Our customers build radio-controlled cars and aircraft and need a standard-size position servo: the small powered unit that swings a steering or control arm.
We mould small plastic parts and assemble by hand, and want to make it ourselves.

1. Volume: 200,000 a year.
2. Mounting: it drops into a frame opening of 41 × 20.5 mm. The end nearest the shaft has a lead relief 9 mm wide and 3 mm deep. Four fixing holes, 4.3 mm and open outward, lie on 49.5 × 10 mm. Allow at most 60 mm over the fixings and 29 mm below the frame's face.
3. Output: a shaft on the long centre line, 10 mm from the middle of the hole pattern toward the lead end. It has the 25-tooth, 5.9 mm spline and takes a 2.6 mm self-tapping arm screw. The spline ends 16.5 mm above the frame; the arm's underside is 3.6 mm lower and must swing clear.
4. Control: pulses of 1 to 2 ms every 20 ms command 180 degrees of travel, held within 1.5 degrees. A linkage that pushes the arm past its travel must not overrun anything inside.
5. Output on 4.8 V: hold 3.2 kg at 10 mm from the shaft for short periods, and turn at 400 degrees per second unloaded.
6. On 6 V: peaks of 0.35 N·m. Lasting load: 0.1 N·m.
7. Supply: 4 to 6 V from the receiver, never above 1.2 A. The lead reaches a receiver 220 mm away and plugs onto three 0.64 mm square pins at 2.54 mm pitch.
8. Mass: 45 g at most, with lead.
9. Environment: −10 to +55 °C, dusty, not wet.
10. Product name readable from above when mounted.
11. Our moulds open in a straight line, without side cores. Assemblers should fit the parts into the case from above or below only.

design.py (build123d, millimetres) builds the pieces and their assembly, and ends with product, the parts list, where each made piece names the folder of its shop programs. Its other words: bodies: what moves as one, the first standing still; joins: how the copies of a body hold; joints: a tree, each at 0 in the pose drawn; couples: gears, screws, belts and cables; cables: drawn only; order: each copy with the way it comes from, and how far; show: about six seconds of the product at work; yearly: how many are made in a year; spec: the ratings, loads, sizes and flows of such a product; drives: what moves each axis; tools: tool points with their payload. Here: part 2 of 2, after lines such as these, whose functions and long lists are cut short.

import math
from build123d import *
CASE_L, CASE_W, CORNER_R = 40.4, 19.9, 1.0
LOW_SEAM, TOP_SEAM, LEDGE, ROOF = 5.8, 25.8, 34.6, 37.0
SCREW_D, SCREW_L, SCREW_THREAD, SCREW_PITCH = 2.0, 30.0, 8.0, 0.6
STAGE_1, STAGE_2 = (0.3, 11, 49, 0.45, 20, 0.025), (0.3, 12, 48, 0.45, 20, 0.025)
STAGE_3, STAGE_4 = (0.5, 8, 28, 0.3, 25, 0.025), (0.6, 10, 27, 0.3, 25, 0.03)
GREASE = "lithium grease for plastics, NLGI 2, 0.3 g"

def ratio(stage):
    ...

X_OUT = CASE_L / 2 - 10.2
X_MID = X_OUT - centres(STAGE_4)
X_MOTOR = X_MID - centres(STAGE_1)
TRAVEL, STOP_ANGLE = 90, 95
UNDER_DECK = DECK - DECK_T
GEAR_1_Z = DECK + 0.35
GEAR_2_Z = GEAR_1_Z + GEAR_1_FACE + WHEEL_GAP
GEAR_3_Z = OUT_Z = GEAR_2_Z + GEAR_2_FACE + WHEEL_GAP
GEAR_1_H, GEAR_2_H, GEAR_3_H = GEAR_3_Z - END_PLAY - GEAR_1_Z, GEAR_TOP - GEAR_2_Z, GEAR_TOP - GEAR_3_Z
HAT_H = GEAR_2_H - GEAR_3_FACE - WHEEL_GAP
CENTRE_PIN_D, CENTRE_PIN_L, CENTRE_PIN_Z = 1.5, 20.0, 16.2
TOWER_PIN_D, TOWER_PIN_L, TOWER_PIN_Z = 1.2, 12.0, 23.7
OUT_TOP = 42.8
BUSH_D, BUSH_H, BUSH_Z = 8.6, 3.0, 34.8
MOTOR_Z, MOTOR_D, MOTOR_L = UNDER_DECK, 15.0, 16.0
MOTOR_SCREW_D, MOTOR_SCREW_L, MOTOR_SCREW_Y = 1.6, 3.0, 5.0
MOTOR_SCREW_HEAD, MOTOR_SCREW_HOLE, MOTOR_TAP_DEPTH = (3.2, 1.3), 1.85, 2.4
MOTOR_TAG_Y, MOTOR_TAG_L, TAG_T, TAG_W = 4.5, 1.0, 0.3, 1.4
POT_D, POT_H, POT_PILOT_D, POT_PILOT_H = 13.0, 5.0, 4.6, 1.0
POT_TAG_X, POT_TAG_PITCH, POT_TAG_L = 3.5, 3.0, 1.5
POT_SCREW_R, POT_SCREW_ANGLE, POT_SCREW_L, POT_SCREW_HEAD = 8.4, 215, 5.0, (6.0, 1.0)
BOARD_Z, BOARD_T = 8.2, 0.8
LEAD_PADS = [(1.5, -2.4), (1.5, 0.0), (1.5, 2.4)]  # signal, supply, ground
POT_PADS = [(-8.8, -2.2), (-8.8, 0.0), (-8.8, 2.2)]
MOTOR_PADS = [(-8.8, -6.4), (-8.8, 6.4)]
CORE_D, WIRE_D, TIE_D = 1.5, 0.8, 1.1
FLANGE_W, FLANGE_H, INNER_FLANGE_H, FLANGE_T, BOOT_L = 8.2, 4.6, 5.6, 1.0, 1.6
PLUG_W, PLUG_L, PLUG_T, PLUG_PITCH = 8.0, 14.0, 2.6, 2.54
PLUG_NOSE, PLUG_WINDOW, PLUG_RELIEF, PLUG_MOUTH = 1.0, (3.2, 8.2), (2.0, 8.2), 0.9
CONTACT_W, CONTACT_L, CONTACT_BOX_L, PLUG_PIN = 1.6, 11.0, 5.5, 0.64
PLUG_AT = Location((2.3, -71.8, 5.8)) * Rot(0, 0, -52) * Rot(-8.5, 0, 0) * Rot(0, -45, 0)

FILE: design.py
# The lead's way from the grommet through its hank to the plug: the middle core, and the way across the ribbon toward the ground core
HANK = [
    ((28, -1, 5.5), (0.1, 0.5, 0.9)), ((32.6, -2.4, 5.9), (0.1, 0.3, 0.9)), ((36.4, -5.1, 6.1), (0.2, 0.2, 1)),
    ((39, -10, 6), (0.2, 0.1, 1)), ((40, -16.5, 6), (-0.1, 0, 1)), ((39.8, -24.1, 5.5), (-0.4, -0.1, 0.9)),
    ((39.8, -30.6, 4.9), (-0.2, 0, 1)), ((33.3, -38.2, 4.7), (-0.4, 0.2, 0.9)), ((28.2, -40.6, 2.3), (-0.6, 0.5, 0.6)),
    ((22.1, -47.7, 2.6), (-0.7, 0.5, 0.5)), ((23.8, -50.3, 6.2), (-0.5, 0.6, 0.6)), ((29.9, -46.6, 9.1), (-0.6, 0.8, 0.2)),
    ((37.3, -39.1, 9.3), (-0.6, 0.6, 0.6)), ((44, -32.9, 10.3), (0.1, -0.5, 0.9)), ((45, -29.1, 13.2), (0.1, -0.5, 0.9)),
    ((45.4, -23.7, 15), (0.2, -0.3, 0.9)), ((41.8, -22.6, 16.1), (0.2, -0.4, 0.9)), ((39.9, -27, 14.6), (0.4, -0.5, 0.8)),
    ((40.7, -30.8, 10.9), (0.4, -0.6, 0.7)), ((38.6, -35.1, 7.7), (-0.3, -0.3, 0.9)), ((32.4, -40.6, 5.6), (-0.3, 0, 0.9)),
    ((28, -44, 4), (-0.2, -0.2, 1)), ((25, -49.4, 2.8), (0.1, 0, 1)), ((28.9, -52.5, 4), (-0.2, 0.4, 0.9)),
    ((34.3, -48.2, 4.2), (-0.4, 0.2, 0.9)), ((39, -42.5, 6), (-0.3, 0, 0.9)), ((43.4, -36, 7), (-0.1, -0.1, 1)),
    ((46.1, -29.4, 7.9), (0.2, -0.2, 1)), ((47.1, -22.8, 8.9), (0.2, -0.2, 1)), ((42.7, -21.3, 10.1), (0.1, -0.4, 0.9)),
    ((41.3, -25.3, 8.5), (0.4, -0.5, 0.7)), ((43.9, -28.3, 4.3), (0.7, -0.4, 0.6)), ((40.4, -36, 3.2), (0.8, -0.6, 0.2)),
    ((35.9, -40.9, 1), (0.7, -0.7, 0)), ((24.2, -54.1, 3), (0.7, -0.6, 0.4)),
]
TIE_AT, TIE_HEADING, TIE_TAIL = (39.6, -37.2, 6.2), -128, (29.5, -38, 7.5)
TIE_HALF_W, TIE_HALF_H, TIE_PITCH, TIE_SWEEP, TIE_CLOSING = 5.0, 5.6, 1.9, (-90, 840), 0.4
# Slack in the inner wires, from the output axis: the board lifts out of the case while they are soldered or the sensor is changed
SENSOR_LOOP, SENSOR_LOOP_Z, SENSOR_LOOP_PITCH = [(-1.1, 5.9), (4, 4.8), (6, 0), (4, -4.8), (-0.7, -6.6), (-3.2, -3.6)], 11.7, 0.8
MOTOR_LOOP = [(-5.7, 6.9, 5.2), (-1.6, 6.7, 4.5), (1.3, 3.4, 3.3), (-0.9, 0.7, 2.1), (-9.2, 2.5, 1.9)]


def way(points, first=None, last=None):
    """Points of a cable on the case, each with the cable's direction there."""
    points = [Vector(p) for p in points]
    steps = [(b - a).normalized() for a, b in zip(points, points[1:])]
    ways = [Vector(first or steps[0]), *[a + b for a, b in zip(steps, steps[1:])], Vector(last or steps[-1])]
    return [["case", list(p), list(w.normalized())] for p, w in zip(points, ways)]


def lead_core(k):
    """Core k = -1 (signal), 0 (supply) or 1 (ground), from its pad under the board to its contact."""
    x, y = LEAD_PADS[k + 1]
    inside = way([(X_OUT + x, y, BOARD_Z - CORE_D / 2), (CASE_L / 2 - 3, k * CORE_D, LOW_SEAM)], (1, 0, -0.3), (1, 0, 0))
    in_plug = [(PLUG_AT * Pos(k * PLUG_PITCH, along)).position for along in (PLUG_L + 0.5, PLUG_NOSE + CONTACT_L)]
    hank = [Vector(p) + Vector(across).normalized() * (k * CORE_D) for p, across in HANK]
    outside = way([(CASE_L / 2 + FLANGE_T + BOOT_L, k * CORE_D, LOW_SEAM), *hank, in_plug[0]], (1, 0, 0), in_plug[1] - in_plug[0])
    return inside + outside + way(in_plug)[1:]


def sensor_wire(k):
    """One turn round the bay, the three wires one above the other."""
    (x, y), level = POT_PADS[k + 1], SENSOR_LOOP_Z - k * SENSOR_LOOP_PITCH
    tag = (X_OUT + POT_TAG_X - TAG_T / 2, k * POT_TAG_PITCH, UNDER_DECK - POT_H - POT_TAG_L + WIRE_D / 2)
    points = [(X_OUT + x, y, BOARD_Z + BOARD_T), (X_OUT + x + 3.3, y + 2.1, level), *[(X_OUT + u, v, level) for u, v in SENSOR_LOOP]]
    return way([*points, (X_OUT - 1.5, 0.7 + k * POT_TAG_PITCH / 2, level - 0.2), tag], (0.4, 0.2, 1), (1, -0.9, 0.3))


def motor_wire(side):
    """One hairpin under the board, then under the motor to its tag."""
    x, y = MOTOR_PADS[side > 0]
    tag = (X_MOTOR + TAG_T / 2, side * MOTOR_TAG_Y, MOTOR_Z - MOTOR_L - MOTOR_TAG_L + WIRE_D / 2)
    return way([(X_OUT + x, y, BOARD_Z), *[(X_OUT + u, side * v, z) for u, v, z in MOTOR_LOOP], tag], (0.3, 0, -1), (-1, 0, 0))


def twist_tie():
    """Two and a half turns round the hank, each a little tighter than the last, and a free end."""
    frame, points = Location(TIE_AT) * Rot(0, 0, TIE_HEADING), []
    for degrees in range(*TIE_SWEEP, 45):
        turn, angle = degrees / 360 - 1.3, math.radians(degrees)
        slack = -TIE_CLOSING * turn
        points.append((frame * Pos(TIE_PITCH * turn, slack + (TIE_HALF_W + slack) * math.cos(angle), TIE_HALF_H * math.sin(angle))).position)
    return way([*points, TIE_TAIL])


UP, DOWN = [0, 0, 1], [0, 0, -1]
CASE_PLASTIC = {"material": "PA6-GF30", "finish": "#38383c plastic"}
GEAR_PLASTIC = {"material": "acetal (POM)", "finish": "white plastic"}
PIN_STEEL = {"material": "bearing steel 100Cr6", "finish": "steel"}
MOTOR = "coreless DC motor 15 x 16, 4.8 V 0.7 A stalled, 11500 rpm, 2.75 mNm"
POTENTIOMETER = "servo potentiometer 13 mm, 5 kOhm linear, 220 degrees"
STALL_NMM, ARM_R = 430, 10


def own_thread(length, threaded):
    return [{"male": True, "d": SCREW_D, "pitch": -SCREW_PITCH, "from": [0, 0, threaded - length], "to": [0, 0, -length]}]


def hinge(name, body, x, z):
    return {"name": name, "type": "hinge", "on": "case", "moves": body, "at": [x, 0, z], "axis": UP}


product = {
    "name": "Analog standard RC servo, 3 kg class",
    "yearly": 200000,
    "pieces": {
        "Middle case": {"folder": "middle_case", **CASE_PLASTIC},
        "Top cover": {"folder": "top_cover", **CASE_PLASTIC},
        "Bottom cover": {"folder": "bottom_cover", **CASE_PLASTIC},
        "Label": {"folder": "label", "material": "PET", "finish": "#b4b4b8 plastic"},
        "Motor pinion": {"folder": "motor_pinion", "material": "brass C360", "finish": "brass"},
        "First gear": {"folder": "first_gear", **GEAR_PLASTIC},
        "Second gear": {"folder": "second_gear", **GEAR_PLASTIC},
        "Third gear": {"folder": "third_gear", **GEAR_PLASTIC},
        "Output gear": {"folder": "output_gear", **GEAR_PLASTIC},
        "Output bush": {"folder": "output_bush", **GEAR_PLASTIC},
        "Grommet": {"folder": "grommet", "material": "rubber NBR", "finish": "black rubber"},
        "Control board": {"folder": "control_board", "material": "FR4", "finish": "green plastic"},
        "Motor": {"bought": MOTOR, "material": "steel", "finish": "zinc steel", "grams": 9.5,
                  "threads": [{"male": False, "d": MOTOR_SCREW_D, "pitch": 0.35, "from": [0, side * MOTOR_SCREW_Y, 0], "to": [0, side * MOTOR_SCREW_Y, -MOTOR_TAP_DEPTH]} for side in (-1, 1)]},
        "Motor rotor": {"bought": MOTOR, "material": "steel", "finish": "copper", "grams": 1.5},
        "Potentiometer": {"bought": POTENTIOMETER, "material": "steel", "finish": "zinc steel", "grams": 1.3},
        "Potentiometer shaft": {"bought": POTENTIOMETER, "material": "brass", "finish": "brass", "grams": 0.7},
        "Centre pin": {"bought": f"hardened and ground dowel pin {CENTRE_PIN_D:g} x {CENTRE_PIN_L:g}", **PIN_STEEL},
        "Tower pin": {"bought": f"hardened and ground dowel pin {TOWER_PIN_D:g} x {TOWER_PIN_L:g}", **PIN_STEEL},
        "Motor screw": {"bought": f"ISO7045 M{MOTOR_SCREW_D:g}x{MOTOR_SCREW_L:g}"},  # with a locking patch on its thread
        "Case screw": {"bought": "thread-forming pan head screw 2 x 30, nickel plated", "material": "steel", "finish": "chrome", "grams": 0.67, "threads": own_thread(SCREW_L, SCREW_THREAD)},
        "Clamp screw": {"bought": "thread-forming wafer head screw 2 x 5, nickel plated", "material": "steel", "finish": "chrome", "grams": 0.3, "threads": own_thread(POT_SCREW_L, POT_SCREW_L)},
        "Plug housing": {"bought": "JR servo plug housing, 3 ways, 2.54 pitch", "material": "PA6", "finish": "#38383c plastic", "grams": 0.25},
        "Plug contact": {"bought": "crimp socket contact for 0.64 square pins, 3 A", "material": "phosphor bronze", "finish": "brass", "grams": 0.07},
    },
    "bodies": {
        "case": ["Middle case-1"],
        "output": ["Output gear-1", "Potentiometer shaft-1"],
        "third gear": ["Third gear-1"],
        "second gear": ["Second gear-1"],
        "first gear": ["First gear-1"],
        "rotor": ["Motor rotor-1", "Motor pinion-1"],
    },
    "joins": [
        ["Motor pinion-1", "Motor rotor-1", "press"],
        ["Centre pin-1", "Middle case-1", "press"],
        ["Tower pin-1", "Middle case-1", "press"],
        ["Label-1", "Top cover-1", "glue"],
        *[[f"Plug contact-{k}", "Plug housing-1", "snap"] for k in (1, 2, 3)],
    ],
    "joints": [
        {**hinge("output", "output", X_OUT, BUSH_Z), "range": [-TRAVEL, TRAVEL]},
        hinge("third gear", "third gear", X_MID, GEAR_3_Z + GEAR_3_H / 2),
        hinge("second gear", "second gear", X_MOTOR, GEAR_2_Z + HAT_H),
        hinge("first gear", "first gear", X_MID, GEAR_1_Z + GEAR_1_H / 2),
        hinge("rotor", "rotor", X_MOTOR, MOTOR_Z),
    ],
    "couples": [
        {"follows": "third gear", "drive": "output", "ratio": -ratio(STAGE_4), "between": ["Third gear-1", "Output gear-1"]},
        {"follows": "second gear", "drive": "third gear", "ratio": -ratio(STAGE_3), "between": ["Second gear-1", "Third gear-1"]},
        {"follows": "first gear", "drive": "second gear", "ratio": -ratio(STAGE_2), "between": ["First gear-1", "Second gear-1"]},
        {"follows": "rotor", "drive": "first gear", "ratio": -ratio(STAGE_1), "between": ["Motor pinion-1", "First gear-1"]},
    ],
    # Behind lead and bridge the motor stalls at 2.6 mNm on 4.8 V. The greased train passes on 78%: 0.34 N m, and 0.43 on 6 V with a cold winding.
    "drives": [{"joint": "output", "by": ["Motor-1", "Motor rotor-1"], "rated": 0.1, "peak": 0.35, "speed": 400, "brake": False}],
    "tools": [{"on": "Output gear-1", "at": [X_OUT + ARM_R, 0, OUT_TOP], "payload_kg": 3.2}],
    # Supply rail: 4 to 6 V from the receiver, under 0.3 A running and 0.85 A stalled, through the red and brown cores (26 AWG) and 3 A contacts to J1.
    # Logic rail: 3.3 V, under 10 mA, from the regulator U2 to the controller U1, the bridge's gates and the potentiometer.
    # Command: pulses of 1 to 2 ms through the orange core to U1, which answers each with one stretched drive pulse.
    # Motor: H-bridge Q1 to Q4 (4 A, its legs interlocked, its gates held off by resistors), through the red and black wires. U1 cuts a stall back to 30%.
    # Potentiometer: three wires to the logic rail, U1's position input and ground.
    # There is no brake, fan, fuse or stop button: the motor runs free when the pulses cease, and pulling the plug cuts the drive.
    "cables": [
        # The three cores are one flat ribbon
        *[{"d": CORE_D, "finish": f"{colour} plastic", "through": lead_core(k)} for k, colour in ((-1, "#ff9a2e"), (0, "#ee3426"), (1, "#9a4a3a"))],
        *[{"d": WIRE_D, "finish": f"{colour} plastic", "through": sensor_wire(k)} for k, colour in ((-1, "red"), (0, "yellow"), (1, "green"))],
        *[{"d": WIRE_D, "finish": f"{colour} plastic", "through": motor_wire(side)} for side, colour in ((-1, "red"), (1, "black"))],
        # A twist tie round the hank, which carries no current
        {"d": TIE_D, "finish": "black plastic", "through": twist_tie()},
    ],
    "order": [
        {"put": ["Middle case-1"]},
        # From below. The potentiometer comes centred, its flats along the case, and is pushed home by its cup
        {"put": ["Potentiometer-1", "Potentiometer shaft-1"], "from": DOWN, "travel": 32},
        {"put": ["Clamp screw-1"], "from": DOWN, "travel": 22},
        {"group": "motor", "steps": [{"put": ["Motor-1", "Motor rotor-1"]}, {"put": ["Motor pinion-1"], "from": UP, "travel": 6}]},
        {"put": ["@motor"], "from": DOWN, "travel": 25},
        # From above. The pins are pressed to their seats' floors; GREASE goes on them, on the deck's journal and on the thrust faces
        {"put": ["Motor screw-1", "Motor screw-2"], "from": UP, "travel": 15},
        {"put": ["Centre pin-1", "Tower pin-1"], "from": UP, "travel": 18},
        {"put": ["First gear-1"], "from": UP, "travel": 20},
        {"put": ["Second gear-1"], "from": UP, "travel": 18},
        # The output gear is pushed onto the potentiometer's flats, with its tab midway between the stops
        {"put": ["Output gear-1"], "from": UP, "travel": 15},
        {"put": ["Third gear-1"], "from": UP, "travel": 20},
        # GREASE goes on the teeth of all four meshes and into the bush, and none into the potentiometer
        {"put": ["Output bush-1"], "from": UP, "travel": 12},
        # The dowels find the cover before the pins do
        {"put": ["Top cover-1"], "from": UP, "travel": 20},
        {"put": ["Label-1"], "from": UP, "travel": 8},
        # From below again
        # The lead is threaded through the grommet and all wires are soldered first; board and grommet then go in together
        {"put": ["Control board-1"], "from": DOWN, "travel": 10},
        {"put": ["Grommet-1"], "from": DOWN, "travel": 10},
        {"put": ["Bottom cover-1"], "from": DOWN, "travel": 10},
        {"put": [f"Case screw-{k}" for k in (1, 2, 3, 4)], "from": DOWN, "travel": 34},
        # The lead comes with its contacts crimped on and latched in the housing
        {"group": "plug", "steps": [{"put": ["Plug housing-1"]},
                                    {"put": [f"Plug contact-{k}" for k in (1, 2, 3)], "from": list(Plane(PLUG_AT).y_dir), "travel": 15}]},
        # On the test rig, fed with 1.5 ms pulses, the closed servo finds both stops and stores its neutral and travel
        {"put": ["@plug"], "from": UP, "travel": 15},
    ],
    "show": [
        {"move": {"output": TRAVEL}, "seconds": 1.2},
        {"move": {"output": -TRAVEL}, "seconds": 2.0},
        {"move": {"output": 45}, "seconds": 1.4},
        {"move": {"output": -45}, "seconds": 0.9},
        {"move": {"output": 0}, "seconds": 0.7},
    ],
    "spec": {"grams": 38, "volts": 6, "watts": 5.4, "grease": GREASE,
             "loads": [{"joint": "output", "newton_metres": STALL_NMM / 1000}, {"on": "Output gear-1", "newtons": STALL_NMM / ARM_R, "way": [0, 1, 0], "at": [X_OUT, 0, OUT_TOP]}]},
}
